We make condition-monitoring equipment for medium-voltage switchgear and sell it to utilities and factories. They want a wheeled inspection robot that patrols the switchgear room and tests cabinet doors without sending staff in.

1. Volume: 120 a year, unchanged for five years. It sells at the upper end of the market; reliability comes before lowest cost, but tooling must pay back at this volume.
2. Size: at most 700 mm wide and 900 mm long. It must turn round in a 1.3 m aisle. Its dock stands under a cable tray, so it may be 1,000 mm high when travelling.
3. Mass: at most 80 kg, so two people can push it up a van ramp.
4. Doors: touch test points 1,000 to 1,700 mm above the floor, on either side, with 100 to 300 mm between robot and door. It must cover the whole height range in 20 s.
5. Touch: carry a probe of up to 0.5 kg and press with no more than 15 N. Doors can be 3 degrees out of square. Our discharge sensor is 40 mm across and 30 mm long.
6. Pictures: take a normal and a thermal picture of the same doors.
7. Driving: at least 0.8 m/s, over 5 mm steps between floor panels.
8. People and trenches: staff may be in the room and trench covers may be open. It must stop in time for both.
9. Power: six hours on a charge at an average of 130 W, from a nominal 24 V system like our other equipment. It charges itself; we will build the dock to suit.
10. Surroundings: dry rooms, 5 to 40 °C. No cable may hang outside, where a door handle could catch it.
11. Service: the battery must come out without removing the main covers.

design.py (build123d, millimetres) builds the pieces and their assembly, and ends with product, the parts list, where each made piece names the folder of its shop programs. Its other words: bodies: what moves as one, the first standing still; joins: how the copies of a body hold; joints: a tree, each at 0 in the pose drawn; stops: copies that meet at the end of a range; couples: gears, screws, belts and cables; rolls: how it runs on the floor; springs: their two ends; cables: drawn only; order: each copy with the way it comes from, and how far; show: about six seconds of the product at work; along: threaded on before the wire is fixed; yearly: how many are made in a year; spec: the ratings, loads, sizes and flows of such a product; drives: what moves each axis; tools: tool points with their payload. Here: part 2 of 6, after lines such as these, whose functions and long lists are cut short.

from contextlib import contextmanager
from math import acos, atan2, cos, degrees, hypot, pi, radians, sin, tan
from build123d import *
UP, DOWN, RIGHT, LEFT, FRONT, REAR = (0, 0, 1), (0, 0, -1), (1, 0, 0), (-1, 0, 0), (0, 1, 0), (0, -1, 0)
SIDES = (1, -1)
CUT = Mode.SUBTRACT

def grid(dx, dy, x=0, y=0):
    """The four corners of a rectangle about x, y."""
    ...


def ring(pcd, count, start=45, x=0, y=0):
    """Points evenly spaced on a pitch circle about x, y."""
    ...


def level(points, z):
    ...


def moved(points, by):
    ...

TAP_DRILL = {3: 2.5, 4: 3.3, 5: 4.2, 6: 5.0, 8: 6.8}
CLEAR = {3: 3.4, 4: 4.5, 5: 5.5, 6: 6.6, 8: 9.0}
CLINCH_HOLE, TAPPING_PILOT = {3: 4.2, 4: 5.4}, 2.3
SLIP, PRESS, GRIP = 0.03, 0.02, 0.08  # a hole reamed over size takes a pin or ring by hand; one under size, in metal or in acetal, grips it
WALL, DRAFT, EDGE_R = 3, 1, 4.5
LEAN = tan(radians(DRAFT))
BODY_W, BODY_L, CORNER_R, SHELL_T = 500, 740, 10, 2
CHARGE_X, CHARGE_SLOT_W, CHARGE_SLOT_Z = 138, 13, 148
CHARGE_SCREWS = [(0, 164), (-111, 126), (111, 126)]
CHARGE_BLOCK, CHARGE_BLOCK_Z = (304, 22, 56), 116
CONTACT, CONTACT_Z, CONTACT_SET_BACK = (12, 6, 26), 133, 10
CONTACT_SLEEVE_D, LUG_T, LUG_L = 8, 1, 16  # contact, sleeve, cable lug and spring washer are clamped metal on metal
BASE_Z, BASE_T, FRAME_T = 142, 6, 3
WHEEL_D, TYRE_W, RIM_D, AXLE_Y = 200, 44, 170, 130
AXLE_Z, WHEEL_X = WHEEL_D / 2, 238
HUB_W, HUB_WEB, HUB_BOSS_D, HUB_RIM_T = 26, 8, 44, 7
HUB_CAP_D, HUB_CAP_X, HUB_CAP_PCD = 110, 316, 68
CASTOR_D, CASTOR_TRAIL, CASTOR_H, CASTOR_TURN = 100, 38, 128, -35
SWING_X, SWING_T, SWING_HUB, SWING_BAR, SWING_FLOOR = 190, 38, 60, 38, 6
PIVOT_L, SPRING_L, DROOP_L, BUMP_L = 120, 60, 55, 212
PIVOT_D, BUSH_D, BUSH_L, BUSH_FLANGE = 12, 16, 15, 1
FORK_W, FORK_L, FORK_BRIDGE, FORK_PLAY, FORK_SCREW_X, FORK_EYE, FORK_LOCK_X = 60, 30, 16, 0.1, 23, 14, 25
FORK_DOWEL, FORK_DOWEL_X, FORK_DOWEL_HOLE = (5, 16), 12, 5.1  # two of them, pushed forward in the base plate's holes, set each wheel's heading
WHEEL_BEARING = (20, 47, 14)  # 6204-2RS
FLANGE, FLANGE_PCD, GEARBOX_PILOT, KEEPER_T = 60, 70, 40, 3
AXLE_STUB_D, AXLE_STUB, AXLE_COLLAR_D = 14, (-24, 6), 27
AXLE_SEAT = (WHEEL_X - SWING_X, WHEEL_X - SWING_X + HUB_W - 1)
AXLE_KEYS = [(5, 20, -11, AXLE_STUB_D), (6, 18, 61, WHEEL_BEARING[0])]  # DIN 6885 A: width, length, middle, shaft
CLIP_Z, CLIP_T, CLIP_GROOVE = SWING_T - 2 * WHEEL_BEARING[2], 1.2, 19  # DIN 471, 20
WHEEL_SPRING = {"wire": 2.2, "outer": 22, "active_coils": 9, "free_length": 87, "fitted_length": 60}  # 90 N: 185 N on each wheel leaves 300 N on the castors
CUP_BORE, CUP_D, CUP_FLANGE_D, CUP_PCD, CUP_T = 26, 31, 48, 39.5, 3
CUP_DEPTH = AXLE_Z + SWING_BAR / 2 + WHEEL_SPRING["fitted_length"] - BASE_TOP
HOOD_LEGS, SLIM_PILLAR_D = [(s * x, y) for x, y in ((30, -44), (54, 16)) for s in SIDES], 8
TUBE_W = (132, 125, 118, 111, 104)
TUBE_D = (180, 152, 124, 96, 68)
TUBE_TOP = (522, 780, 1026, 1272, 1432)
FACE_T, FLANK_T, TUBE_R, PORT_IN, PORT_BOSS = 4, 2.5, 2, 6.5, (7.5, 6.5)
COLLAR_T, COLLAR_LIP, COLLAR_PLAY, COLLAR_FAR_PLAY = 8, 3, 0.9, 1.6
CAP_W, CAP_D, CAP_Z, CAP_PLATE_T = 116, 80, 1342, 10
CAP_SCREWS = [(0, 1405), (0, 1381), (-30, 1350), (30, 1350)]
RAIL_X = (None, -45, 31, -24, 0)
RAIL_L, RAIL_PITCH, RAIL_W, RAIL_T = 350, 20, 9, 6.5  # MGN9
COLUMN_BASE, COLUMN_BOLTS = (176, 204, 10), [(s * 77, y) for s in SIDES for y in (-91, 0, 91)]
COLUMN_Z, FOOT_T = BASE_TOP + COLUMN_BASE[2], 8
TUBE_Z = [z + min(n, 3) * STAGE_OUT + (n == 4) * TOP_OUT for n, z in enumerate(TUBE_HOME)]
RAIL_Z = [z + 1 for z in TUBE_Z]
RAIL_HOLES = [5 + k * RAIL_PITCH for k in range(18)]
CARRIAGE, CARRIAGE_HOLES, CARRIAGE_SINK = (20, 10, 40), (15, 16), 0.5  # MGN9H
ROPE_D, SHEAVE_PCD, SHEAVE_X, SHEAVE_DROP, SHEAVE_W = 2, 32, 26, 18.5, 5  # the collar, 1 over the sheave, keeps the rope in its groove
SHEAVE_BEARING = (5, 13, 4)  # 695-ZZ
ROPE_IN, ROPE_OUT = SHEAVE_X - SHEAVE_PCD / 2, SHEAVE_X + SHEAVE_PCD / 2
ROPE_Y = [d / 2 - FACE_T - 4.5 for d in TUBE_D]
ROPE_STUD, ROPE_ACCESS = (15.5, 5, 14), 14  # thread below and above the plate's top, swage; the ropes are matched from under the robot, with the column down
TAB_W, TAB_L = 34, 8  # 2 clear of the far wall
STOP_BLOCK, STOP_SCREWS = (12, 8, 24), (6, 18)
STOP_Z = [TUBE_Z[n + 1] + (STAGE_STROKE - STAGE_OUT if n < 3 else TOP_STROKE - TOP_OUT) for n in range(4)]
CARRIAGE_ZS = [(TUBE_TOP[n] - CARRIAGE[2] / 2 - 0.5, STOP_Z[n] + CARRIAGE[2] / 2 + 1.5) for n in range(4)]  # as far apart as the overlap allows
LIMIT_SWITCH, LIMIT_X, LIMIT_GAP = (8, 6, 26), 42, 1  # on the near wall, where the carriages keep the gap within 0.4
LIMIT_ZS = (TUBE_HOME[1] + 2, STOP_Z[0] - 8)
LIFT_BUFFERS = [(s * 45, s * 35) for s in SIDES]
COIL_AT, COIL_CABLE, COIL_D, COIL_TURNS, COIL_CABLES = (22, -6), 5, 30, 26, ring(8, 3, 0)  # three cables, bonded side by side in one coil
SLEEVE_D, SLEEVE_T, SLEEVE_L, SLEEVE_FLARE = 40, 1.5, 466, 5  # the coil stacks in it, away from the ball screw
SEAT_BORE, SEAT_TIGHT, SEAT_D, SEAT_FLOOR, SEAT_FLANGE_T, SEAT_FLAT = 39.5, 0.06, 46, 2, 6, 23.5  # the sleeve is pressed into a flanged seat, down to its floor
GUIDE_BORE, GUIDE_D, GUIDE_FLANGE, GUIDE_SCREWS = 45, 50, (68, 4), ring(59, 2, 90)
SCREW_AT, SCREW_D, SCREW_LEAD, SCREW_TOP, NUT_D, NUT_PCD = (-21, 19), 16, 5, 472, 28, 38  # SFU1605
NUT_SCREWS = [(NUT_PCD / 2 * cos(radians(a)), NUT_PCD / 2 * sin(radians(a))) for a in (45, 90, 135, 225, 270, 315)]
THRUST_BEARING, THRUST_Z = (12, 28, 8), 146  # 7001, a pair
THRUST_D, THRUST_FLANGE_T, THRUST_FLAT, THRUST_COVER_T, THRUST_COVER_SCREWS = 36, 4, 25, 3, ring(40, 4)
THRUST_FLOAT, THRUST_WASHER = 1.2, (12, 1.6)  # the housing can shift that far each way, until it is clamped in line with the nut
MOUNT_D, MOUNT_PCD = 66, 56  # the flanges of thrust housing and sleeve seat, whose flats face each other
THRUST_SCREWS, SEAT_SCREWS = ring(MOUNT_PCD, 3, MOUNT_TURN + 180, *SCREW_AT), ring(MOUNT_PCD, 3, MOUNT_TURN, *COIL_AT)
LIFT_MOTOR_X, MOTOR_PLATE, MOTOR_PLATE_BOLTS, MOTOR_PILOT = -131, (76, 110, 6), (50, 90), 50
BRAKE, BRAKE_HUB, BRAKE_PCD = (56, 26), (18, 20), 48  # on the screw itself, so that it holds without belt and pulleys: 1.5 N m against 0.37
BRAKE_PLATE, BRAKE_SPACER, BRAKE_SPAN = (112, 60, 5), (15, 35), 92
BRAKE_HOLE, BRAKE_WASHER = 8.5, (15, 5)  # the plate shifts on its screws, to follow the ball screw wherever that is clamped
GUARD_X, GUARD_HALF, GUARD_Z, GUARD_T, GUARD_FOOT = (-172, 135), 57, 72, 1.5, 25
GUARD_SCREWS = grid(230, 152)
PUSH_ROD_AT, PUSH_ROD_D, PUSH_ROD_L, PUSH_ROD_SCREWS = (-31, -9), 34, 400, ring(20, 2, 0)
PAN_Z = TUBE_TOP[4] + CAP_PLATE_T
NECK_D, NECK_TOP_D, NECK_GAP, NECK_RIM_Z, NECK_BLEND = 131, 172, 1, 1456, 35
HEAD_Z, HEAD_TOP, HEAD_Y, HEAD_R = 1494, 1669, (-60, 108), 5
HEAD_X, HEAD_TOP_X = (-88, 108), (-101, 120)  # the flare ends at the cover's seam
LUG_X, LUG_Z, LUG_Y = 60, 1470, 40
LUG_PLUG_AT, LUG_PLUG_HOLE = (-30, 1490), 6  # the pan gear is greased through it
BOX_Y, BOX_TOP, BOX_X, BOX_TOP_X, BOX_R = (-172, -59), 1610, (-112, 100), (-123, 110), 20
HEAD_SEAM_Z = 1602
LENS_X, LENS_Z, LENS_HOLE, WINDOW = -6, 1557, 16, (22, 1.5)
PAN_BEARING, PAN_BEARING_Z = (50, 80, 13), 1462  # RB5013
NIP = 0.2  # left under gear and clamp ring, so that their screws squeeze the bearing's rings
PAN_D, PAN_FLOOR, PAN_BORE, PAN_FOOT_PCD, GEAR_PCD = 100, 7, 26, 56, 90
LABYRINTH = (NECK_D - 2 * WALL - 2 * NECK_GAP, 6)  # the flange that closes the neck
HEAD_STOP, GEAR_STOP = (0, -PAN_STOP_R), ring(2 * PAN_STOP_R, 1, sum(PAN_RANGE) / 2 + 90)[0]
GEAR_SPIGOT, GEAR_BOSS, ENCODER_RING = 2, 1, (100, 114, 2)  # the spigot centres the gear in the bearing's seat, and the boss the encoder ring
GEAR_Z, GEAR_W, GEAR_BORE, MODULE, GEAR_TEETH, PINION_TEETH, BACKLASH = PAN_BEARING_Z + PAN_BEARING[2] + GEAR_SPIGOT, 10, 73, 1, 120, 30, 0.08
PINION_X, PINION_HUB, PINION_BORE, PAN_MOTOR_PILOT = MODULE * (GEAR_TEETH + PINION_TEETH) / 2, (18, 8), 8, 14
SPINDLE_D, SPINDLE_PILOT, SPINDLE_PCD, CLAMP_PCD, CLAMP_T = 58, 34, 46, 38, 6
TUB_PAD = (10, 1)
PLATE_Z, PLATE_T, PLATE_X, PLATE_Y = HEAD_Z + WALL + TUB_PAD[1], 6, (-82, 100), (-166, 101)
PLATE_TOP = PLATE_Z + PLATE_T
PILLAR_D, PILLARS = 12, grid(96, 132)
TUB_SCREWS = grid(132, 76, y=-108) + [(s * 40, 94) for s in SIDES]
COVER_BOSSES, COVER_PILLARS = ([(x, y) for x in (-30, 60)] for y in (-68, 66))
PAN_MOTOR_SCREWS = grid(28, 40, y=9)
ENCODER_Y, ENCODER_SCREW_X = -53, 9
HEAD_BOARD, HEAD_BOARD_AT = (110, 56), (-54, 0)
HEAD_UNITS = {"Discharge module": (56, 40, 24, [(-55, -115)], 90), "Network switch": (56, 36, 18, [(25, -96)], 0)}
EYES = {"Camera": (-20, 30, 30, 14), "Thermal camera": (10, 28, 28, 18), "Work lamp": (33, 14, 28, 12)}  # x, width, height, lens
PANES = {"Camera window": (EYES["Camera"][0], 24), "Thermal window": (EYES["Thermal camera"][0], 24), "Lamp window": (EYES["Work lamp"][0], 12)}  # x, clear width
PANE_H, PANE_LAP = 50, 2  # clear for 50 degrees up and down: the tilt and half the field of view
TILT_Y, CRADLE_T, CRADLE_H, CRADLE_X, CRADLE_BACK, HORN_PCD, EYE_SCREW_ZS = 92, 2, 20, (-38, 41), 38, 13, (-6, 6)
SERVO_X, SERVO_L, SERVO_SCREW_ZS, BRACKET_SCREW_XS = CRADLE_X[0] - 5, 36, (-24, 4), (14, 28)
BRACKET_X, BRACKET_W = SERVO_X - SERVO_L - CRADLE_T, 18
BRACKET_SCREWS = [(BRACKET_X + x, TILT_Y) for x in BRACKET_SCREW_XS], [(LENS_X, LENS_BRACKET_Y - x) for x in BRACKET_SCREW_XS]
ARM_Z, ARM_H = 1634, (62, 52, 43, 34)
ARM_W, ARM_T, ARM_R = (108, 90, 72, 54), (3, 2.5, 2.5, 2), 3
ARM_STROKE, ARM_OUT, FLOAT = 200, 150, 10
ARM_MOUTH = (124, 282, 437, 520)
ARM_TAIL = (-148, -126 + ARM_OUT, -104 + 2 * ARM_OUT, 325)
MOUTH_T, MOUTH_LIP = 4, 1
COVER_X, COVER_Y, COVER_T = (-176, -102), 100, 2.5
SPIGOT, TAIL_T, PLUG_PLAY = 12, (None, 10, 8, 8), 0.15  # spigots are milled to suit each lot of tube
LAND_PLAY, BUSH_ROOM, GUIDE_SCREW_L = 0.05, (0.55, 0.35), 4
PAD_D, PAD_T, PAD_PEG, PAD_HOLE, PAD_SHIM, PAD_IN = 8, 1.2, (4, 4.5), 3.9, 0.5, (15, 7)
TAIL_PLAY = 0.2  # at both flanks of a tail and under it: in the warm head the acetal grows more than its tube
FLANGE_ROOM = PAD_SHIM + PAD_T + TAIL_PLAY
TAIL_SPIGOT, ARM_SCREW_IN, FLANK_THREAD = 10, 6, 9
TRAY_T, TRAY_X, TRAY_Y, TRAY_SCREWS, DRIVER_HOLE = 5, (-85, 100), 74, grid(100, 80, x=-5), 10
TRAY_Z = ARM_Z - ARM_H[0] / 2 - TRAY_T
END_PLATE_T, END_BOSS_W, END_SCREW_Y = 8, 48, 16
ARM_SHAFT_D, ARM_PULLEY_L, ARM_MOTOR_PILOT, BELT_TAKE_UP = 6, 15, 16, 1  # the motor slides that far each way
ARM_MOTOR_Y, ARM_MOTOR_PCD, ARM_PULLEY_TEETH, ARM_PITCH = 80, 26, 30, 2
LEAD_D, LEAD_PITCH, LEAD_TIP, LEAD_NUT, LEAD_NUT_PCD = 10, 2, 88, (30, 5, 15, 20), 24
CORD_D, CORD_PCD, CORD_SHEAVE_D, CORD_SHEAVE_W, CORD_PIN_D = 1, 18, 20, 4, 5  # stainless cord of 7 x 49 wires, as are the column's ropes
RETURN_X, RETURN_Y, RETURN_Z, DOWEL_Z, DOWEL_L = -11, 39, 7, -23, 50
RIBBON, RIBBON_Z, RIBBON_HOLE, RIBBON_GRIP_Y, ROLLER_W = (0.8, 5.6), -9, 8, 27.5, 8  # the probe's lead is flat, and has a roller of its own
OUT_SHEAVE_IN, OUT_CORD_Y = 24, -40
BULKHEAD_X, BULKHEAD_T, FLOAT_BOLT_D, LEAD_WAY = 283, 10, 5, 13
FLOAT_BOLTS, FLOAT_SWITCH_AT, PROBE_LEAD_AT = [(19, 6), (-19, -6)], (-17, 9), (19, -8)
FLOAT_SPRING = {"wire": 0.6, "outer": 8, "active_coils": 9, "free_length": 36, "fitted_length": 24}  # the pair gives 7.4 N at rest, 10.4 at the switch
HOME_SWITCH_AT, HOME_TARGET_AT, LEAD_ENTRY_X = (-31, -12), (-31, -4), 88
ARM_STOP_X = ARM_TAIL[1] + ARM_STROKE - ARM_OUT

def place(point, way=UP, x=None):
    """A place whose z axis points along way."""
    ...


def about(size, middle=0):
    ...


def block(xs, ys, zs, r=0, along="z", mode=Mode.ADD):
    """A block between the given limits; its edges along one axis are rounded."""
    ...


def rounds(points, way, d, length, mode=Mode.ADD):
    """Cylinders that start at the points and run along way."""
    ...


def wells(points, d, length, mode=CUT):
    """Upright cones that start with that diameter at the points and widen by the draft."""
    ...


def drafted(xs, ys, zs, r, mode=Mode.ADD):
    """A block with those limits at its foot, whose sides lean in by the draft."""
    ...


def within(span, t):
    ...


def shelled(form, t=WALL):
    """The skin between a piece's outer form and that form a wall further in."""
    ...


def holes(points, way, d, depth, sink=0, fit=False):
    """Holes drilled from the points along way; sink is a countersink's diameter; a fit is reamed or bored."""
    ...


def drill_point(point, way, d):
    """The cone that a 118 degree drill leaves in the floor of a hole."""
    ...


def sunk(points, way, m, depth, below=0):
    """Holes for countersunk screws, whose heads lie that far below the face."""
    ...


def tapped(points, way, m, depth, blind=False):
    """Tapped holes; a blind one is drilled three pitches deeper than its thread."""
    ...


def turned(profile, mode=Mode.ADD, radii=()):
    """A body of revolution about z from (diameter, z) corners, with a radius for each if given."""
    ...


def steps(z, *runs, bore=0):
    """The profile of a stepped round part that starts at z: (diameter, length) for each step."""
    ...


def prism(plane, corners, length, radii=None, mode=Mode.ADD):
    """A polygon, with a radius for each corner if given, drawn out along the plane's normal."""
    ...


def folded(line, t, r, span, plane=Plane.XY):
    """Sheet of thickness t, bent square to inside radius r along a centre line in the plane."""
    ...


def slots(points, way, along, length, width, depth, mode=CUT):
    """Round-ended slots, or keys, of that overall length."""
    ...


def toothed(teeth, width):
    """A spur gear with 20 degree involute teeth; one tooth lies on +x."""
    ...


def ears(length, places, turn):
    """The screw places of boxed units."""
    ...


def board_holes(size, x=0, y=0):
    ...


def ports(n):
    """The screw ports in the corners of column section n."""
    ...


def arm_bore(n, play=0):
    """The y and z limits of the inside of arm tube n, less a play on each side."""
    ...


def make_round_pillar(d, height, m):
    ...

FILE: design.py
CONTACT_SLOT = (CONTACT[0] + 0.3, CONTACT_SET_BACK + CONTACT[1], CHARGE_SLOT_Z - CHARGE_BLOCK_Z + 2, 3.5)  # width, depth, top, corner


def make_charging_block():
    w, length, height = CHARGE_BLOCK
    slot, depth, top, r = CONTACT_SLOT
    with BuildPart() as holder:
        block(about(w), (0, length), (0, height), 3, "y")
        for s in SIDES:
            block(about(slot, s * CHARGE_X), (0, depth), (-slot, top), r, "y", CUT)
            block((s * 12, s * 98), (0, length), (10, height - 10), 8, "y", CUT)
            holes([(s * CHARGE_X, depth, CONTACT_Z - CHARGE_BLOCK_Z)], FRONT, CONTACT_SLEEVE_D + 0.2, length - depth)
        holes([(x, 0, z - CHARGE_BLOCK_Z) for x, z in CHARGE_SCREWS], FRONT, TAPPING_PILOT, 13)
    return holder.part


def make_charging_contact():
    with BuildPart() as contact:
        block(about(CONTACT[0]), (0, CONTACT[1]), about(CONTACT[2]))
        tapped([(0, CONTACT[1], 0)], REAR, 4, CONTACT[1])
    return contact.part


# ---- Drive module: z runs outward along the axle, x toward the pivot
def make_swing_arm():
    hub, bar, nose, tail = SWING_HUB / 2, SWING_BAR / 2, PIVOT_L + DROOP_L + 18, PIVOT_L - BUMP_L - 20
    half = [(nose, bar), (hub + 14, bar), (hub + 3, hub), (-hub - 3, hub), (-hub - 14, bar), (tail, bar)]
    bore, depth = WHEEL_BEARING[1], 2 * WHEEL_BEARING[2]
    with BuildPart() as arm:
        prism(Plane.XY, half + [(x, -y) for x, y in half[::-1]], SWING_T, [4, 12, 4, 4, 12, 4] * 2)
        for xs in ((tail + 8, -SPRING_L - 10), (hub + 16, PIVOT_L - 18), (PIVOT_L + 18, nose - 8)):
            block(xs, about(SWING_BAR - 12), (SWING_FLOOR, SWING_T), 9, mode=CUT)
        holes([(0, 0, SWING_T)], DOWN, bore, depth, sink=bore + 1, fit=True)
        holes([(0, 0, SWING_T - depth)], DOWN, GEARBOX_PILOT, SWING_T - depth, fit=True)
        holes([(PIVOT_L, 0, SWING_T)], DOWN, BUSH_D, SWING_T, sink=BUSH_D + 1, fit=True)
        holes(level(ring(FLANGE_PCD, 4), SWING_T), DOWN, CLEAR[5], SWING_T)
        tapped([(-SPRING_L, bar, SWING_T / 2)], REAR, 8, SWING_BAR)
    return arm.part


def make_pivot_fork():
    top, gap = BASE_Z - AXLE_Z, SWING_T + 2 * BUSH_FLANGE + 2 * FORK_PLAY
    with BuildPart() as fork:
        block(about(FORK_W), (-FORK_EYE, top), about(FORK_L), 2)
        block(about(gap), (-30, top - FORK_BRIDGE), about(FORK_L), 6.5, mode=CUT)
        holes([(FORK_W / 2, 0, 0)], LEFT, PIVOT_D + SLIP, FORK_W, sink=PIVOT_D + 1, fit=True)
        tapped([(s * FORK_LOCK_X, -FORK_EYE, 0) for s in SIDES], FRONT, 4, FORK_EYE - PIVOT_D / 2 + 1)
        tapped([(s * FORK_SCREW_X, top, 0) for s in SIDES], REAR, 6, FORK_BRIDGE, blind=True)
        holes([(s * FORK_DOWEL_X, top, 0) for s in SIDES], REAR, FORK_DOWEL[0] - PRESS, FORK_BRIDGE + 1, sink=FORK_DOWEL[0] + 1, fit=True)
    return fork.part


PIVOT_BUSH = [(PIVOT_D + 0.06, 0), (BUSH_D + 6, 0), (BUSH_D + 6, BUSH_FLANGE), (BUSH_D + 0.04, BUSH_FLANGE), (BUSH_D + 0.04, BUSH_L - 0.5), (BUSH_D - 1, BUSH_L), (PIVOT_D + 0.06, BUSH_L)]


def make_pivot_bush():
    with BuildPart() as bush:
        turned(PIVOT_BUSH)
    return bush.part


def make_bearing_keeper():
    with BuildPart() as keeper:
        block(about(FLANGE + 4), about(FLANGE), (0, KEEPER_T), 4)
        holes([(0, 0, KEEPER_T)], DOWN, WHEEL_BEARING[1] - 6, KEEPER_T)
        holes(level(ring(FLANGE_PCD, 4), KEEPER_T), DOWN, CLEAR[5], KEEPER_T)
    return keeper.part


AXLE = [(0, AXLE_STUB[0]), (AXLE_STUB_D - 2, AXLE_STUB[0]), (AXLE_STUB_D - 0.02, AXLE_STUB[0] + 1), (AXLE_STUB_D - 0.02, AXLE_STUB[1]),
        (WHEEL_BEARING[0] - 1, AXLE_STUB[1]), (WHEEL_BEARING[0], AXLE_STUB[1] + 0.5), (WHEEL_BEARING[0], SWING_T), (AXLE_COLLAR_D, SWING_T), (AXLE_COLLAR_D, AXLE_SEAT[0]),
        (WHEEL_BEARING[0] - 0.03, AXLE_SEAT[0]), (WHEEL_BEARING[0] - 0.03, AXLE_SEAT[1] - 1), (WHEEL_BEARING[0] - 2, AXLE_SEAT[1]), (0, AXLE_SEAT[1])]
AXLE_GROOVE = (CLIP_GROOVE, CLIP_Z - CLIP_T - 0.1, CLIP_Z)
KEY_DEPTH = {5: 3, 6: 3.5}  # DIN 6885


def make_axle():
    d, z0, z1 = AXLE_GROOVE
    with BuildPart() as axle:
        turned(AXLE)
        turned(steps(z0, (d + 4, z1 - z0), bore=d), CUT)
        for width, length, z, shaft in AXLE_KEYS:
            slots([(shaft / 2 - KEY_DEPTH[width], 0, z)], RIGHT, UP, length, width, 6)
        tapped([(0, 0, AXLE_SEAT[1])], DOWN, 8, 16, blind=True)
    return axle.part


WHEEL_HUB = [(WHEEL_BEARING[0] + 1, 0), (RIM_D - 2, 0), (RIM_D, 1), (RIM_D, TYRE_W - 1), (RIM_D - 2, TYRE_W), (RIM_D - 2 * HUB_RIM_T, TYRE_W),
             (RIM_D - 2 * HUB_RIM_T, HUB_W), (WHEEL_BEARING[0], HUB_W), (WHEEL_BEARING[0], 0.5)]
HUB_KEYWAY = (6, 12.8)  # DIN 6885 for a shaft of 20


def make_wheel_hub():
    with BuildPart() as hub:
        turned(WHEEL_HUB)
        turned(steps(0, (RIM_D - 2 * HUB_RIM_T, HUB_W - HUB_WEB), bore=HUB_BOSS_D), CUT)
        block((0, HUB_KEYWAY[1]), about(HUB_KEYWAY[0]), (0, HUB_W), mode=CUT)
        tapped(level(ring(HUB_CAP_PCD, 3, 90), HUB_W - HUB_WEB), UP, 4, HUB_WEB)
    return hub.part


SPRING_CUP = [(CUP_BORE, 0), (CUP_FLANGE_D, 0), (CUP_FLANGE_D, CUP_T), (CUP_D, CUP_T), (CUP_D, CUP_DEPTH + CUP_T - 1), (CUP_D - 2, CUP_DEPTH + CUP_T),
              (12, CUP_DEPTH + CUP_T), (12, CUP_DEPTH), (CUP_BORE, CUP_DEPTH)]


def make_spring_cup():
    with BuildPart() as cup:
        turned(SPRING_CUP)
        holes(level(ring(CUP_PCD, 2, 90), 0), UP, CLEAR[4], CUP_T)
    return cup.part


def make_spring(spring):
    with BuildPart() as coil:
        turned(steps(0, (spring["outer"], spring["fitted_length"]), bore=spring["outer"] - 2 * spring["wire"]))
    return coil.part


def make_wheel_spring():
    return make_spring(WHEEL_SPRING)


CASTOR_SPACER = steps(0, (14, BASE_Z - CASTOR_H), bore=CLEAR[6])


def make_castor_spacer():
    with BuildPart() as spacer:
        turned(CASTOR_SPACER)
    return spacer.part


# ---- Column
def tube_section(n):
    """The extruded section of column tube n: thick faces for rail and sheaves, a screw port in each corner."""
    w, d = TUBE_W[n] - 2 * FLANK_T, TUBE_D[n] - 2 * FACE_T
    with BuildSketch() as section:
        RectangleRounded(TUBE_W[n], TUBE_D[n], TUBE_R)
        Rectangle(w - 2 * PORT_BOSS[0], d, mode=CUT)
        Rectangle(w, d - 2 * PORT_BOSS[1], mode=CUT)
        fillet([v for v in section.vertices() if abs(v.X) < w / 2 + 0.1 and abs(v.Y) < d / 2 + 0.1], 0.5)
        with Locations(*ports(n)):
            Circle(TAP_DRILL[4] / 2, mode=CUT)
    return section.sketch


def carriage_screws(n):
    """Where tube n holds the carriages of the next one: x, z."""
    return [p for z in CARRIAGE_ZS[n] for p in grid(*CARRIAGE_HOLES, RAIL_X[n + 1], z)]


def make_column_tube(n):
    length, y = TUBE_TOP[n] - TUBE_Z[n], TUBE_D[n] / 2
    face = lambda points, side: [(x, side * y, z - TUBE_Z[n]) for x, z in points]
    with BuildPart() as tube:
        extrude(tube_section(n), length)
        tapped(level(ports(n), length), DOWN, 4, 14)
        if n < 4:
            tapped(level(ports(n), 0), UP, 4, 14)
            sunk(face(carriage_screws(n), -1), FRONT, 3, FACE_T, CARRIAGE_SINK)
        if n > 0:
            tapped(face([(RAIL_X[n], RAIL_Z[n] + z) for z in RAIL_HOLES], -1), FRONT, 3, FACE_T)
        if n < 3:
            sunk(face([(0, STOP_Z[n] + z) for z in STOP_SCREWS], 1), REAR, 4, FACE_T)
        if n in (1, 2):
            sunk(face([(s * SHEAVE_X, TUBE_TOP[n] - SHEAVE_DROP) for s in SIDES], 1), REAR, 5, FACE_T)
        if n == 0:
            sunk(face([(LIMIT_X, z) for z in LIMIT_ZS], -1), FRONT, 3, FACE_T)
            holes(face([(LIMIT_X, z + 9) for z in LIMIT_ZS], -1), FRONT, 5, FACE_T)
        if n == 4:
            tapped(face(CAP_SCREWS, -1), FRONT, 4, FACE_T)
    return tube.part


def make_fixed_section():
    return make_column_tube(0)


def make_first_section():
    return make_column_tube(1)


def make_second_section():
    return make_column_tube(2)


def make_third_section():
    return make_column_tube(3)


def make_top_section():
    return make_column_tube(4)


def make_collar(n):
    w, d = TUBE_W[n + 1] + 2 * COLLAR_PLAY, TUBE_D[n + 1] + 2 * COLLAR_PLAY
    with BuildPart() as collar:
        block(about(TUBE_W[n] + 2 * COLLAR_LIP), about(TUBE_D[n] + 2 * COLLAR_LIP), (0, COLLAR_T), 4)
        block(about(w), (-d / 2, TUBE_D[n + 1] / 2 + COLLAR_FAR_PLAY), (0, COLLAR_T), TUBE_R + COLLAR_PLAY, mode=CUT)
        block(about(RAIL_W + 3, RAIL_X[n + 1]), (0, -d / 2 - RAIL_T - 1), (0, COLLAR_T), TUBE_R + COLLAR_PLAY, mode=CUT)
        sunk(level(ports(n), COLLAR_T), DOWN, 4, COLLAR_T)
    return collar.part


def make_fixed_collar():
    return make_collar(0)


def make_first_collar():
    return make_collar(1)


def make_second_collar():
    return make_collar(2)


def make_third_collar():
    return make_collar(3)


def make_foot(n):
    """The plate under section n; its tab takes the ropes that lift it, and meets the stop block."""
    under = lambda points: level(points, 0)
    with BuildPart() as foot:
        block(about(TUBE_W[n]), about(TUBE_D[n]), (0, FOOT_T), TUBE_R)
        block(about(TAB_W), (0, TUBE_D[n] / 2 + TAB_L), (0, FOOT_T), 1.5)
        sunk(under(ports(n)), UP, 4, FOOT_T)
        if n == 1:
            block(about(2 * LIMIT_SWITCH[0], LIMIT_X), (0, FACE_T + LIMIT_SWITCH[1] + LIMIT_GAP - TUBE_D[0] / 2), (0, FOOT_T), 1.5)  # what the limit switches see
            holes(under([SCREW_AT]), UP, SCREW_D + 4, FOOT_T)
            holes(under([COIL_AT]), UP, SLEEVE_D + 5, FOOT_T)
            tapped(under(moved(NUT_SCREWS, SCREW_AT)), UP, 5, FOOT_T)
            tapped(under([(s * ROPE_OUT, ROPE_Y[2]) for s in SIDES]), UP, 4, FOOT_T)
        else:
            holes(under([SCREW_AT]), UP, NUT_D + 2, FOOT_T)
            holes(under([COIL_AT]), UP, GUIDE_D + 0.3, FOOT_T)
            tapped(under(moved(GUIDE_SCREWS, COIL_AT)), UP, 3, FOOT_T)
            holes(under([(s * ROPE_IN, ROPE_Y[n - 1]) for s in SIDES]), UP, ROPE_D + 0.5, FOOT_T)
        if n < 3:
            holes(under([(s * ROPE_OUT, ROPE_Y[n]) for s in SIDES]), UP, 7, FOOT_T)
        if n == 3:
            sunk(under(moved(PUSH_ROD_SCREWS, PUSH_ROD_AT)), UP, 5, FOOT_T)
    return foot.part


def make_first_foot():
    return make_foot(1)


def make_second_foot():
    return make_foot(2)


def make_third_foot():
    return make_foot(3)


def make_column_base():
    w, length, t = COLUMN_BASE
    under = lambda points: level(points, 0)
    with BuildPart() as base:
        block(about(w), about(length), (0, t), 6)
        holes(under([SCREW_AT]), UP, THRUST_D + 2 * THRUST_FLOAT, t)
        holes(under(THRUST_SCREWS), UP, 4 + 2 * THRUST_FLOAT, t)
        holes(under([COIL_AT]), UP, SEAT_D + 0.3, t)
        tapped(under(SEAT_SCREWS), UP, 3, t)
        holes(under([(s * ROPE_OUT, ROPE_Y[2]) for s in SIDES]), UP, ROPE_ACCESS, t)
        sunk(under(ports(0)), UP, 4, t)
        tapped(under(COLUMN_BOLTS), UP, 8, t)
        tapped(under(LIFT_BUFFERS + [(s * ROPE_OUT, ROPE_Y[1]) for s in SIDES]), UP, 4, t)
    return base.part


SLEEVE_BORE, SEAT_SPIGOT = SLEEVE_D - 2 * SLEEVE_T, COLUMN_Z - BASE_Z
SEAT_H = SEAT_SPIGOT + SEAT_FLANGE_T
SLEEVE_SEAT = [(SLEEVE_BORE, 0), (SEAT_D - 1, 0), (SEAT_D, 0.5), (SEAT_D, SEAT_SPIGOT), (MOUNT_D, SEAT_SPIGOT), (MOUNT_D, SEAT_H),
               (SEAT_BORE + 1, SEAT_H), (SEAT_BORE, SEAT_H - 1), (SEAT_BORE, SEAT_FLOOR), (SLEEVE_BORE, SEAT_FLOOR)]
COIL_SLEEVE = [(SLEEVE_BORE, 0), (SEAT_BORE - 0.5, 0), (SEAT_BORE + SEAT_TIGHT, 1), (SEAT_BORE + SEAT_TIGHT, SEAT_H), (SLEEVE_D, SEAT_H + 1),
               (SLEEVE_D, SLEEVE_L), (SLEEVE_BORE + 2, SLEEVE_L), (SLEEVE_BORE, SLEEVE_L - SLEEVE_FLARE)]
COIL_GUIDE = [(GUIDE_BORE + 3, -FOOT_T), (GUIDE_D, -FOOT_T), (GUIDE_D, 0), (GUIDE_FLANGE[0], 0), GUIDE_FLANGE, (GUIDE_BORE + 3, GUIDE_FLANGE[1]), (GUIDE_BORE, 0), (GUIDE_BORE, 4 - FOOT_T)]


def make_coil_sleeve():
    with BuildPart() as sleeve:
        turned(COIL_SLEEVE)
    return sleeve.part


def make_sleeve_seat():
    with BuildPart() as seat:
        turned(SLEEVE_SEAT)
        block((SEAT_FLAT, MOUNT_D), about(MOUNT_D), (0, SEAT_H), mode=CUT)
        sunk(level(ring(MOUNT_PCD, 3, 180), SEAT_H), DOWN, 3, SEAT_FLANGE_T)
    return seat.part

def make_coil_guide():
    """It lines a foot's hole, and leads both coil and sleeve in from either side."""
    with BuildPart() as guide:
        turned(COIL_GUIDE)
        sunk(level(GUIDE_SCREWS, GUIDE_FLANGE[1]), DOWN, 3, GUIDE_FLANGE[1])
    return guide.part


THRUST_TOP = COLUMN_Z + THRUST_FLANGE_T - THRUST_Z
THRUST_HOUSING = [(THRUST_BEARING[1] - 4, -4), (THRUST_D - 1, -4), (THRUST_D, -3.5), (THRUST_D, THRUST_TOP - THRUST_FLANGE_T), (MOUNT_D, THRUST_TOP - THRUST_FLANGE_T),
                  (MOUNT_D, THRUST_TOP), (THRUST_BEARING[1] + 1, THRUST_TOP), (THRUST_BEARING[1], THRUST_TOP - 0.5), (THRUST_BEARING[1], 0), (THRUST_BEARING[1] - 4, 0)]


def make_thrust_housing():
    with BuildPart() as housing:
        turned(THRUST_HOUSING)
        block((THRUST_FLAT, MOUNT_D), about(MOUNT_D), (0, THRUST_TOP), mode=CUT)
        tapped(level(ring(MOUNT_PCD, 3, 180), THRUST_TOP), DOWN, 4, THRUST_FLANGE_T)
        tapped(level(THRUST_COVER_SCREWS, THRUST_TOP), DOWN, 3, THRUST_FLANGE_T)
    return housing.part


def make_thrust_cover():
    with BuildPart() as cover:
        rounds([(0, 0, 0)], UP, 2 * THRUST_FLAT, THRUST_COVER_T)
        holes([(0, 0, THRUST_COVER_T)], DOWN, THRUST_BEARING[1] - 4, THRUST_COVER_T)
        sunk(level(THRUST_COVER_SCREWS, THRUST_COVER_T), DOWN, 3, THRUST_COVER_T)
    return cover.part


def make_motor_plate():
    w, length, t = MOTOR_PLATE
    with BuildPart() as plate:
        block(about(w), about(length), (0, t), 6)
        holes([(0, 0, t)], DOWN, MOTOR_PILOT + 0.3, t)
        tapped(level(ring(FLANGE_PCD, 4), t), DOWN, 5, t)
        slots(level(grid(*MOTOR_PLATE_BOLTS), 0), UP, RIGHT, 11, CLEAR[5], t)  # to tension the belt
    return plate.part


def make_brake_plate():
    length, w, t = BRAKE_PLATE
    with BuildPart() as plate:
        slots([(0, 0, 0)], UP, RIGHT, length, w, t, Mode.ADD)
        holes([(0, 0, t)], DOWN, BRAKE_HUB[0] + 2, t)
        sunk(level(ring(BRAKE_PCD, 3, 0), t), DOWN, 3, t)
        holes(level(ring(BRAKE_SPAN, 2, 0), t), DOWN, BRAKE_HOLE, t)
    return plate.part


GUARD_LINE = [(s * (GUARD_HALF + out), z) for s, out, z in ((-1, GUARD_FOOT, -GUARD_T / 2), (-1, 0, -GUARD_T / 2), (-1, 0, GUARD_Z - BASE_Z),
                                                           (1, 0, GUARD_Z - BASE_Z), (1, 0, -GUARD_T / 2), (1, GUARD_FOOT, -GUARD_T / 2))]
GUARD_END_W = 2 * GUARD_HALF - 12
GUARD_ENDS = [(-2, GUARD_X[0] - 5), (GUARD_Z - BASE_Z, GUARD_X[0] - 5), (GUARD_Z - BASE_Z, GUARD_X[1] + 5), (-2, GUARD_X[1] + 5)]


def make_belt_guard():
    with BuildPart() as guard:
        folded(GUARD_LINE, GUARD_T, GUARD_T, GUARD_X)
        folded(GUARD_ENDS, GUARD_T, GUARD_T, about(GUARD_END_W), Plane.YZ)
        holes([(y, 0, x) for x, y in GUARD_SCREWS], REAR, CLEAR[4], GUARD_T)
        holes([(ROPE_Y[1], 0, s * ROPE_OUT) for s in SIDES], REAR, 7, GUARD_T)  # for the ropes' studs
    return guard.part


def sheave_profile(d, pitch, width, bore, thick, groove):
    """A sheave with a flat-bottomed groove of that width, for a rope or lead that is so thick."""
    return steps(-width / 2, (d, width), bore=bore), (pitch - thick, *about(groove))


ROPE_SHEAVE = sheave_profile(SHEAVE_PCD + 3, SHEAVE_PCD, SHEAVE_W, SHEAVE_BEARING[1] + SLIP, ROPE_D, ROPE_D + 0.2)
CORD_SHEAVE = sheave_profile(CORD_SHEAVE_D, CORD_PCD, CORD_SHEAVE_W, CORD_PIN_D + 0.1, CORD_D, CORD_D + 0.2)
LEAD_ROLLER = sheave_profile(CORD_SHEAVE_D, CORD_PCD, ROLLER_W, CORD_PIN_D + 0.1, RIBBON[0], RIBBON[1] + 0.4)


def make_sheave(profile, groove):
    d, z0, z1 = groove
    with BuildPart() as sheave:
        turned(profile)
        turned(steps(z0, (2 * d, z1 - z0), bore=d), CUT)
    return sheave.part


def make_rope_sheave():
    return make_sheave(*ROPE_SHEAVE)


def make_stop_block():
    w, length, height = STOP_BLOCK
    with BuildPart() as stop:
        block(about(w), (-length, 0), (0, height))
        tapped([(0, 0, z) for z in STOP_SCREWS], REAR, 4, length)
    return stop.part


CAP_WALL = (CAP_W - TUBE_W[4]) / 2 - 0.2


def box_section(w, h, wall, r):
    """An extruded box section with that outside radius."""
    with BuildSketch() as section:
        RectangleRounded(w, h, r)
        RectangleRounded(w - 2 * wall, h - 2 * wall, r - wall, mode=CUT) if r > wall else Rectangle(w - 2 * wall, h - 2 * wall, mode=CUT)
    return section.sketch


def cap_section():
    return box_section(CAP_W, CAP_D, CAP_WALL, 3)


def make_cap_sleeve():
    with BuildPart() as sleeve:
        extrude(cap_section(), TUBE_TOP[4] - CAP_Z)
        holes([(x, -CAP_D / 2, z - CAP_Z) for x, z in CAP_SCREWS], FRONT, CLEAR[4], CAP_WALL)
    return sleeve.part


def make_cap_plate():
    top = lambda points: level(points, CAP_PLATE_T)
    with BuildPart() as plate:
        block(about(CAP_W), about(CAP_D), (0, CAP_PLATE_T), 3)
        holes(top([(0, 0)]), DOWN, PAN_BORE + 0.5, CAP_PLATE_T)
        sunk(top(ports(4)), DOWN, 4, CAP_PLATE_T)
        sunk(top([PUSH_ROD_AT]), DOWN, 6, CAP_PLATE_T)
        tapped(top(ring(PAN_FOOT_PCD, 4)), DOWN, 5, CAP_PLATE_T)
    return plate.part


# ---- Pan
PAN_H, PAN_SEAT = GEAR_Z - NIP - PAN_Z, PAN_BEARING_Z - PAN_Z
PAN_HOUSING = [(PAN_BORE, 0), (LABYRINTH[0] - 1, 0), (LABYRINTH[0], 0.5), LABYRINTH, (PAN_D, LABYRINTH[1]), (PAN_D, PAN_H), (PAN_BEARING[1] + 1, PAN_H),
               (PAN_BEARING[1], PAN_H - 0.5), (PAN_BEARING[1], PAN_SEAT), (GEAR_BORE, PAN_SEAT), (GEAR_BORE, PAN_FLOOR), (PAN_BORE, PAN_FLOOR)]


def make_pan_housing():
    with BuildPart() as housing:
        turned(PAN_HOUSING)
        holes(level(ring(PAN_FOOT_PCD, 4), 0), UP, CLEAR[5], PAN_FLOOR)
        tapped(level(ring(GEAR_PCD, 6, 0), PAN_H), DOWN, 4, 12, blind=True)
    return housing.part


SPINDLE_H = PLATE_Z - PAN_BEARING_Z
PAN_SPINDLE = [(PAN_BORE, NIP), (PAN_BEARING[0] - 1, NIP), (PAN_BEARING[0], NIP + 0.5), (PAN_BEARING[0], PAN_BEARING[2]), (SPINDLE_D, PAN_BEARING[2]), (SPINDLE_D, SPINDLE_H),
               (SPINDLE_PILOT - SLIP, SPINDLE_H), (SPINDLE_PILOT - SLIP, SPINDLE_H + 3.5), (SPINDLE_PILOT - 1, SPINDLE_H + 4), (PAN_BORE, SPINDLE_H + 4)]


def make_pan_spindle():
    with BuildPart() as spindle:
        turned(PAN_SPINDLE)
        tapped(level(ring(CLAMP_PCD, 4, 0), NIP), UP, 4, 12, blind=True)
        tapped(level(ring(SPINDLE_PCD, 4), SPINDLE_H), DOWN, 5, 12, blind=True)
    return spindle.part


def make_pan_clamp_ring():
    with BuildPart() as clamp:
        rounds([(0, 0, 0)], UP, SPINDLE_D, CLAMP_T)
        holes([(0, 0, 0)], UP, PAN_BORE, CLAMP_T)
        sunk(level(ring(CLAMP_PCD, 4, 0), 0), UP, 4, CLAMP_T)
    return clamp.part


GEAR_TOP = GEAR_W + GEAR_BOSS
GEAR_BLANK = steps(-GEAR_SPIGOT, (PAN_BEARING[1] - SLIP, GEAR_SPIGOT), (MODULE * (GEAR_TEETH + 2), GEAR_W), (ENCODER_RING[0] - SLIP, GEAR_BOSS), bore=GEAR_BORE)
PINION_BLANK = steps(0, (MODULE * (PINION_TEETH + 2), GEAR_W), PINION_HUB, bore=PINION_BORE)


def make_pan_gear():
    with BuildPart() as gear:
        toothed(GEAR_TEETH, GEAR_W)
        rounds([(0, 0, 0)], DOWN, PAN_BEARING[1] - SLIP, GEAR_SPIGOT)
        rounds([(0, 0, GEAR_W)], UP, ENCODER_RING[0] - SLIP, GEAR_BOSS)
        rounds([(0, 0, GEAR_TOP)], DOWN, GEAR_BORE, GEAR_TOP + GEAR_SPIGOT, CUT)
        sunk(level(ring(GEAR_PCD, 6, 0), GEAR_TOP), DOWN, 4, GEAR_TOP)
        tapped([(*GEAR_STOP, GEAR_TOP)], DOWN, 4, GEAR_TOP)
    return gear.part


def make_pan_pinion():
    with BuildPart() as pinion:
        toothed(PINION_TEETH, GEAR_W)
        rounds([(0, 0, GEAR_W)], UP, *PINION_HUB)
        rounds([(0, 0, 0)], UP, PINION_BORE, GEAR_W + PINION_HUB[1], CUT)
        tapped([(PINION_HUB[0] / 2, 0, GEAR_W + PINION_HUB[1] / 2)], LEFT, 4, PINION_HUB[0] / 2 - 2)
    return pinion.part


# ---- Head
def make_head_plate():
    top, under = (lambda points: level(points, PLATE_T)), (lambda points: level(points, 0))
    with BuildPart() as plate:
        block(PLATE_X, (HEAD_Y[0] + 7, PLATE_Y[1]), (0, PLATE_T), 8)
        block((PLATE_X[0], BOX_X[1] - BOX_R - 2), PLATE_Y, (0, PLATE_T), 8)
        block((14, 54), (-156, -124), (0, PLATE_T), 6, mode=CUT)
        for x, d in ((0, SPINDLE_PILOT), (PINION_X, PAN_MOTOR_PILOT)):  # they set the gears' centre distance
            holes(under([(x, 0)]), UP, d, PLATE_T, sink=d + 0.6, fit=True)
        holes(top(ring(SPINDLE_PCD, 4)), DOWN, CLEAR[5], PLATE_T)
        holes(top([(0, ENCODER_Y)]), DOWN, 6, PLATE_T)
        holes(top([(s * ENCODER_SCREW_X, ENCODER_Y) for s in SIDES]), DOWN, CLEAR[3], PLATE_T)
        sunk(under(PILLARS), UP, 5, PLATE_T)
        sunk(under([(PINION_X + x, y) for x, y in PAN_MOTOR_SCREWS]), UP, 4, PLATE_T)
        tapped(top([*TUB_SCREWS, HEAD_STOP, *BRACKET_SCREWS[0], *BRACKET_SCREWS[1]]), DOWN, 4, PLATE_T)
        tapped(top([p for length, _, _, places, turn in HEAD_UNITS.values() for p in ears(length, places, turn)]), DOWN, 4, PLATE_T)
        tapped(top(board_holes(HEAD_BOARD[::-1], *HEAD_BOARD_AT)), DOWN, 3, PLATE_T)
    return plate.part


PILLAR, COVER_PILLAR = (PILLAR_D, TRAY_Z - PLATE_TOP), (SLIM_PILLAR_D, HEAD_TOP - WALL - TRAY_Z - TRAY_T)


def make_pillar():
    return make_round_pillar(*PILLAR, 5)


def make_cover_pillar():
    return make_round_pillar(*COVER_PILLAR, 3)


def make_arm_tray():
    with BuildPart() as tray:
        block(TRAY_X, about(2 * TRAY_Y), (0, TRAY_T), 6)
        block((-40, 30), about(60), (0, TRAY_T), 8, mode=CUT)
        sunk(level(PILLARS, TRAY_T), DOWN, 5, TRAY_T)
        tapped(level(TRAY_SCREWS, TRAY_T), DOWN, 4, TRAY_T)
        holes(level(COVER_PILLARS, TRAY_T), DOWN, CLEAR[3], TRAY_T)
        tapped(level(COVER_BOSSES, TRAY_T), DOWN, 3, TRAY_T)
    return tray.part


CRADLE_LINE = [(CRADLE_X[0], CRADLE_H / 2), (CRADLE_X[0], -CRADLE_BACK), (CRADLE_X[1], -CRADLE_BACK)]
EYE_SCREWS = [(x, -CRADLE_BACK - CRADLE_T / 2, z) for x, *_ in EYES.values() for z in EYE_SCREW_ZS]


def make_camera_cradle():
    with BuildPart() as cradle:
        folded(CRADLE_LINE, CRADLE_T, CRADLE_T, about(CRADLE_H))
        fillet(cradle.edges().filter_by(Axis.X).group_by(Axis.Y)[-1], CRADLE_H / 2 - 1)
        holes([(CRADLE_X[0] + CRADLE_T / 2, 0, s * HORN_PCD / 2) for s in SIDES], LEFT, CLEAR[3], CRADLE_T)
        holes(EYE_SCREWS, FRONT, CLEAR[3], CRADLE_T)
    return cradle.part


BRACKET_LINE = [(CRADLE_T / 2, LENS_Z - PLATE_TOP + 10), (CRADLE_T / 2, CRADLE_T / 2), (BRACKET_SCREW_XS[1] + 7, CRADLE_T / 2)]


def make_bracket(zs):
    with BuildPart() as bracket:
        folded(BRACKET_LINE, CRADLE_T, CRADLE_T, about(BRACKET_W))
        holes([(0, LENS_Z - PLATE_TOP + z, 0) for z in zs], RIGHT, CLEAR[3], CRADLE_T)
        holes([(x, 0, 0) for x in BRACKET_SCREW_XS], FRONT, CLEAR[4], CRADLE_T)
    return bracket.part


def make_servo_bracket():
    return make_bracket(SERVO_SCREW_ZS)


def make_camera_bracket():
    return make_bracket(EYE_SCREW_ZS)


TUB_H = HEAD_SEAM_Z - HEAD_Z
TUB_FLARE = (HEAD_TOP_X[1] - HEAD_X[1]) / TUB_H
PANE_OPENINGS = [(about(w, x), about(PANE_H, LENS_Z - HEAD_Z)) for x, w in PANES.values()]
LUG_PLUG = place((HEAD_X[1] + TUB_FLARE * (LUG_PLUG_AT[1] - HEAD_Z), LUG_PLUG_AT[0], LUG_PLUG_AT[1] - HEAD_Z), Vector(1, 0, -TUB_FLARE).normalized())


def tub_block(lows, highs, ys, zs, radii, t, edge=0):
    """A block that flares from the x limits lows (at z = 0) to highs (at the seam), a wall t inside these and its y limits."""
    flank = lambda k, z: (lows[k] + (highs[k] - lows[k]) * z / TUB_H + (t, -t)[k], z)
    end = lambda k, z: (within(ys, t + LEAN * (TUB_H - z))[k], z)
    outline = lambda side: [side(0, zs[0]), side(1, zs[0]), side(1, zs[1]), side(0, zs[1])]
    with BuildPart() as body:
        prism(Plane.XZ.offset(-ys[1]), outline(flank), ys[1] - ys[0], radii)
        prism(Plane.YZ.offset(-BODY_W / 2), outline(end), BODY_W, mode=Mode.INTERSECT)
        if edge:
            ends = body.faces().filter_by(lambda face: abs(face.normal_at().Y) > 0.9)
            fillet([e for face in ends for e in face.edges() if e.center().Z < zs[1] - 0.1], edge)
    return body.part


def tub_form(t):
    """Housing, camera box, lug and neck; z = 0 is the housing's underside."""
    r, edge, floor = HEAD_R - t, EDGE_R - t, (t, TUB_H)
    lug, neck, rim = (z - HEAD_Z for z in (LUG_Z + t, PAN_Z + NECK_GAP, NECK_RIM_Z + t / 3))
    with BuildPart() as form:
        add(tub_block(HEAD_X, HEAD_TOP_X, HEAD_Y, floor, (r, r), t, edge))
        add(tub_block(BOX_X, BOX_TOP_X, BOX_Y, floor, (BOX_R - t, BOX_R - t), t, edge))
        add(tub_block((HEAD_X[0], BOX_X[1]), (HEAD_TOP_X[0], BOX_TOP_X[1]), about(40, HEAD_Y[0]), floor, (r, BOX_R - t), t))
        add(tub_block((LUG_X, HEAD_X[1]), (LUG_X - 4, HEAD_TOP_X[1]), (HEAD_Y[0], LUG_Y), (lug, 2 * HEAD_R), (r, r), t, edge))
        turned([(0, neck), (NECK_D - 2 * t, neck), (NECK_D - 2 * t + 2 * LEAN * (rim - neck), rim), (NECK_TOP_D - 2.2 * t, t), (NECK_TOP_D - 2.2 * t, t + r), (0, t + r)],
               radii=(0, 0, NECK_BLEND + t))
    return form.part


def tub_moulding():
    with BuildPart() as tub:
        shelled(tub_form)
        rounds(level(TUB_SCREWS, WALL), UP, *TUB_PAD)
        rounds(level(TUB_SCREWS, 0), UP, CLEAR[4], PLATE_Z - HEAD_Z, CUT)
        slots([(LUG_X + 30, y, LUG_Z - HEAD_Z) for y in (-46, -38, -30, -22)], UP, RIGHT, 18, 3, WALL)  # vents
        for xs, zs in PANE_OPENINGS:
            block(xs, (TILT_Y, HEAD_Y[1]), zs, 3, "y", CUT)
    return tub.part


def make_head_tub():
    with BuildPart() as tub:
        add(tub_moulding())
        holes([(LENS_X, BOX_Y[0], LENS_Z - HEAD_Z)], FRONT, LENS_HOLE, 2 * WALL)
        holes([tuple(LUG_PLUG.position)], tuple(-LUG_PLUG.z_axis.direction), LUG_PLUG_HOLE, WALL)
    return tub.part


def cover_form(t):
    """The tops of housing and camera box; z = 0 is the seam."""
    with BuildPart() as form:
        for xs, ys, top in ((BOX_TOP_X, BOX_Y, BOX_TOP), (HEAD_TOP_X, HEAD_Y, HEAD_TOP)):
            with BuildPart() as lid:
                with BuildSketch():
                    with Locations((sum(xs) / 2, sum(ys) / 2)):
                        Rectangle(xs[1] - xs[0] - 2 * t, ys[1] - ys[0] - 2 * t)
                extrude(amount=top - HEAD_SEAM_Z - t, taper=DRAFT)
                fillet([e for e in lid.edges() if e.center().Z > 0.1], EDGE_R - t)
        drafted(within((HEAD_TOP_X[0], BOX_TOP_X[1]), t + 0.5), about(30, HEAD_Y[0]), (0, BOX_TOP - HEAD_SEAM_Z - t), 0)
    return form.part


def arm_notches():
    near, top = -ARM_W[0] / 2 - 0.4, HEAD_TOP - HEAD_SEAM_Z - WALL
    with BuildPart() as notches:
        for x, far in ((HEAD_TOP_X[0], COVER_Y + 0.4), (HEAD_TOP_X[1], -near)):
            prism(Plane.YZ.offset(x - 8), [(near - LEAN * top, 0), (far + LEAN * top, 0), (far, top), (near, top)], 16)
    return notches.part


def make_head_cover():
    step, top, tray = (z - HEAD_SEAM_Z for z in (BOX_TOP, HEAD_TOP, TRAY_Z + TRAY_T))
    with BuildPart() as cover:
        shelled(cover_form)
        add(arm_notches(), mode=CUT)
        wells(level(COVER_BOSSES, tray), 7, step - WALL - tray, Mode.ADD)
        rounds(level(COVER_BOSSES, 0), UP, CLEAR[3], step, CUT)
        rounds(level(COVER_PILLARS, top), DOWN, CLEAR[3], WALL, CUT)
    return cover.part


# ---- Arm: x runs along it, from each tube's tail
def flank_screws(n, x, side, mouth=False):
    """The places of the screws in one flank of arm tube n; the two larger mouths have a row of three toward the rear."""
    return [(x, side * ARM_W[n] / 2, k * (ARM_H[n] / 2 - 11)) for k in ((-1, 0, 1) if mouth and side < 0 and n < 2 else (side,))]


def arm_section(n):
    return box_section(ARM_W[n], ARM_H[n], ARM_T[n], ARM_R)


def make_arm_tube(n):
    length, t = ARM_MOUTH[n] - ARM_TAIL[n], ARM_T[n]
    mouth = length - ARM_SCREW_IN
    with BuildPart() as tube:
        extrude(Plane.YZ * arm_section(n), length)
        for s in SIDES:
            sunk(flank_screws(n, mouth, s, mouth=True), (0, -s, 0), 3, t)
            for x in [TAIL_SPIGOT / 2] * (n > 0) + [BULKHEAD_X + BULKHEAD_T / 2 - ARM_TAIL[2]] * (n == 2):
                sunk(flank_screws(n, x, s), (0, -s, 0), 3, t)
        if n < 3:  # for the guide screws
            tapped([(mouth, 0, ARM_H[n] / 2)], DOWN, 4, t)
            holes([(mouth, ARM_W[n] / 2, 0)], REAR, CLEAR[4], t)
        if n == 0:
            for s in SIDES:
                sunk([(ARM_SCREW_IN, k * END_SCREW_Y, s * ARM_H[0] / 2) for k in SIDES], (0, 0, -s), 3, t)
            tray = [(x - ARM_TAIL[0], y) for x, y in TRAY_SCREWS]
            holes(level(tray, ARM_H[0] / 2), DOWN, DRIVER_HOLE, t)
            sunk(level(tray, t - ARM_H[0] / 2), DOWN, 4, t)
            tapped([(ARM_STOP_X + 2 - ARM_TAIL[0], ARM_W[0] / 2, 0)], REAR, 4, t)
            holes([(LEAD_ENTRY_X - ARM_TAIL[0], ARM_W[0] / 2, RIBBON_Z)], REAR, RIBBON_HOLE, t)
        if n == 1:
            sunk([(length - OUT_SHEAVE_IN, -ARM_W[1] / 2, 0)], FRONT, 3, t)
    return tube.part


def make_outer_arm_tube():
    return make_arm_tube(0)


def make_first_arm_tube():
    return make_arm_tube(1)


def make_second_arm_tube():
    return make_arm_tube(2)


def make_float_tube():
    return make_arm_tube(3)


def flank_threads(n, x, depth=FLANK_THREAD, mouth=False):
    """The threads for the screws in both flanks; those of a mouth's bush go through."""
    for s in SIDES:
        tapped([(x, y - s * (ARM_T[n] + PLUG_PLAY), z) for _, y, z in flank_screws(n, x, s, mouth)], (0, -s, 0), 3, depth, not mouth)


def make_mouth_bush(n):
    """The bush in the mouth of arm tube n; it guides and wipes the next one."""
    w, h = ARM_W[n + 1] / 2, ARM_H[n + 1] / 2
    (_, side), (_, top) = arm_bore(n, PLUG_PLAY)
    with BuildPart() as bush:
        block((0, MOUTH_T), about(ARM_W[n] + 2 * MOUTH_LIP * (n > 0)), about(ARM_H[n] + 2 * MOUTH_LIP * (n > 0)), ARM_R + 1, "x")
        block((-SPIGOT, 0), *arm_bore(n, PLUG_PLAY), 1.5, "x")
        block((-SPIGOT, MOUTH_T), (-w - LAND_PLAY, w + BUSH_ROOM[0]), (-h - LAND_PLAY, h + BUSH_ROOM[1]), ARM_R, "x", CUT)
        flank_threads(n, -ARM_SCREW_IN, side - w, mouth=True)
        tapped([(-ARM_SCREW_IN, side, 0)], REAR, 4, side - w)
        holes([(-ARM_SCREW_IN, 0, top)], DOWN, CLEAR[4], top - h)
        if n == 0:
            holes([(-SPIGOT, RETURN_Y + CORD_PCD / 2, RETURN_Z)], RIGHT, 2, SPIGOT + MOUTH_T)
    return bush.part


def make_outer_bush():
    return make_mouth_bush(0)


def make_first_bush():
    return make_mouth_bush(1)


def make_second_bush():
    return make_mouth_bush(2)


def tail_flange(n):
    """The y and z limits of the flange at the tail of arm tube n."""
    (near, far), (low, high) = arm_bore(n - 1)
    return (near + TAIL_PLAY, far - FLANGE_ROOM), (low + FLANGE_ROOM, high - LAND_PLAY)


def pad_seats(n):
    """Where the pads sit on that flange, by the way that they face."""
    x, ((_, y), (z, _)) = -TAIL_T[n] / 2, tail_flange(n)
    return {FRONT: [(x, y, s * (ARM_H[n] / 2 - PAD_IN[1])) for s in SIDES], DOWN: [(x, s * (ARM_W[n] / 2 - PAD_IN[0]), z) for s in SIDES]}


def tail_plug(n):
    """A plug in the tail of arm tube n, whose flange slides in the tube round it."""
    ys, zs = tail_flange(n)
    block((-TAIL_T[n], 0), ys, zs, 2, "x")
    block((0, TAIL_SPIGOT), *arm_bore(n, PLUG_PLAY), 1.5, "x")
    for way, seats in pad_seats(n).items():
        inward = -Vector(way)
        holes(seats, tuple(inward), PAD_HOLE, PAD_PEG[1])
        for seat in seats:
            drill_point(Vector(seat) + inward * PAD_PEG[1], inward, PAD_HOLE)


SLIDE_PAD = [(0, -PAD_PEG[1]), (PAD_PEG[0] - 0.6, -PAD_PEG[1]), (PAD_PEG[0], 0.6 - PAD_PEG[1]), (PAD_PEG[0], 0), (PAD_D, 0), (PAD_D, PAD_T - 0.3), (PAD_D - 0.6, PAD_T), (0, PAD_T)]


def make_slide_pad():
    with BuildPart() as pad:
        turned(SLIDE_PAD)
    return pad.part


EAR_X, EAR_Y = RETURN_X - 6, RETURN_Y - 14
SHEAVE_SLOTS = [(RETURN_Z, CORD_SHEAVE_W + 0.6, 4), (RIBBON_Z, ROLLER_W + 0.6, RIBBON_HOLE)]  # z, width, the hole that leads on


def make_first_tail_block():
    (_, y), zs = tail_flange(1)
    back, through = -TAIL_T[1], TAIL_T[1] + TAIL_SPIGOT
    with BuildPart() as tail:
        tail_plug(1)
        block((EAR_X, back), (EAR_Y, y), zs, 2, "x")
        for z, width, d in SHEAVE_SLOTS:
            slots([(EAR_X, y, z)], RIGHT, FRONT, 2 * (y - EAR_Y) + width, width, -EAR_X)
            holes([(TAIL_SPIGOT, RETURN_Y - CORD_PCD / 2, z)], LEFT, d, TAIL_SPIGOT)
        holes([(back, 0, 0)], RIGHT, LEAD_NUT[0] + 0.4, LEAD_NUT[1])
        holes([(TAIL_SPIGOT, 0, 0)], LEFT, LEAD_NUT[2] + 0.3, through)
        holes([(TAIL_SPIGOT, OUT_CORD_Y + 1, CORD_PCD / 2)], LEFT, 4, through)
        sunk([(TAIL_SPIGOT, y, z) for y, z in ring(LEAD_NUT_PCD, 4)], LEFT, 3, through - LEAD_NUT[1])
        holes([(RETURN_X, RETURN_Y, zs[1])], DOWN, CORD_PIN_D - GRIP, zs[1] - DOWEL_Z, fit=True)  # blind: the tube shuts the dowel in
        drill_point((RETURN_X, RETURN_Y, DOWEL_Z), DOWN, CORD_PIN_D - 0.3)
        tapped([(back, *HOME_TARGET_AT)], RIGHT, 5, 11, blind=True)
        flank_threads(1, TAIL_SPIGOT / 2)
    return tail.part


def make_second_tail_block():
    back, through = -TAIL_T[2], TAIL_T[2] + TAIL_SPIGOT
    with BuildPart() as tail:
        tail_plug(2)
        holes([(TAIL_SPIGOT, 0, 0)], LEFT, LEAD_WAY, through)
        holes([(TAIL_SPIGOT, RIBBON_GRIP_Y, RIBBON_Z)], LEFT, RIBBON_HOLE, through)
        holes([(TAIL_SPIGOT, RETURN_Y - CORD_PCD / 2, RETURN_Z - 4)], LEFT, 2, through)
        holes([(0, OUT_CORD_Y + 1, -CORD_PCD / 2)], LEFT, 2, TAIL_T[2])
        holes([(0, OUT_CORD_Y + 1, CORD_PCD / 2)], LEFT, 4, TAIL_T[2])
        flank_threads(2, TAIL_SPIGOT / 2)
    return tail.part


FLOAT_STOP = (LEAD_WAY + 5, FLOAT_SPRING["fitted_length"] - FLOAT)  # the nose that ends the float's travel


def make_float_plug():
    back, through = -TAIL_T[3], TAIL_T[3] + TAIL_SPIGOT
    with BuildPart() as plug:
        tail_plug(3)
        rounds([(back, 0, 0)], LEFT, *FLOAT_STOP)
        holes([(TAIL_SPIGOT, 0, 0)], LEFT, LEAD_WAY, through + FLOAT_STOP[1])
        holes([(TAIL_SPIGOT, *PROBE_LEAD_AT)], LEFT, RIBBON_HOLE, through)
        tapped([(back, y, z) for y, z in FLOAT_BOLTS], RIGHT, 4, 8, blind=True)
        tapped([(back, *FLOAT_SWITCH_AT)], RIGHT, 3, 7, blind=True)
        flank_threads(3, TAIL_SPIGOT / 2)
    return plug.part


def make_bulkhead():
    with BuildPart() as bulkhead:
        block((0, BULKHEAD_T), *arm_bore(2, PLUG_PLAY), 1.5, "x")
        holes([(0, 0, 0)], RIGHT, LEAD_WAY, BULKHEAD_T)
        holes([(0, y, z) for y, z in FLOAT_BOLTS], RIGHT, FLOAT_BOLT_D + 0.2 + 2 * TAIL_PLAY, BULKHEAD_T)
        holes([(0, *PROBE_LEAD_AT)], RIGHT, RIBBON_HOLE, BULKHEAD_T)
        tapped([(0, *FLOAT_SWITCH_AT)], RIGHT, 6, BULKHEAD_T)
        flank_threads(2, BULKHEAD_T / 2)
    return bulkhead.part


def make_float_spring():
    return make_spring(FLOAT_SPRING)


def make_cord_sheave():
    return make_sheave(*CORD_SHEAVE)


def make_lead_roller():
    return make_sheave(*LEAD_ROLLER)


SHEAVE_PIN = steps(0, (CORD_PIN_D, CORD_SHEAVE_W + 0.6), (8, 1.2))


def make_sheave_pin():
    with BuildPart() as pin:
        turned(SHEAVE_PIN)
        tapped([(0, 0, SHEAVE_PIN[-1][1])], DOWN, 3, SHEAVE_PIN[-1][1])
    return pin.part


ARM_MOTOR_SCREWS = ring(ARM_MOTOR_PCD, 4, 0, ARM_MOTOR_Y)  # a key reaches each past pulley and belt
ARM_MOTOR_SLOTS = [((ARM_MOTOR_Y, 0), ARM_MOTOR_PILOT + 0.2)] + [(at, CLEAR[3] + 0.2) for at in ARM_MOTOR_SCREWS]
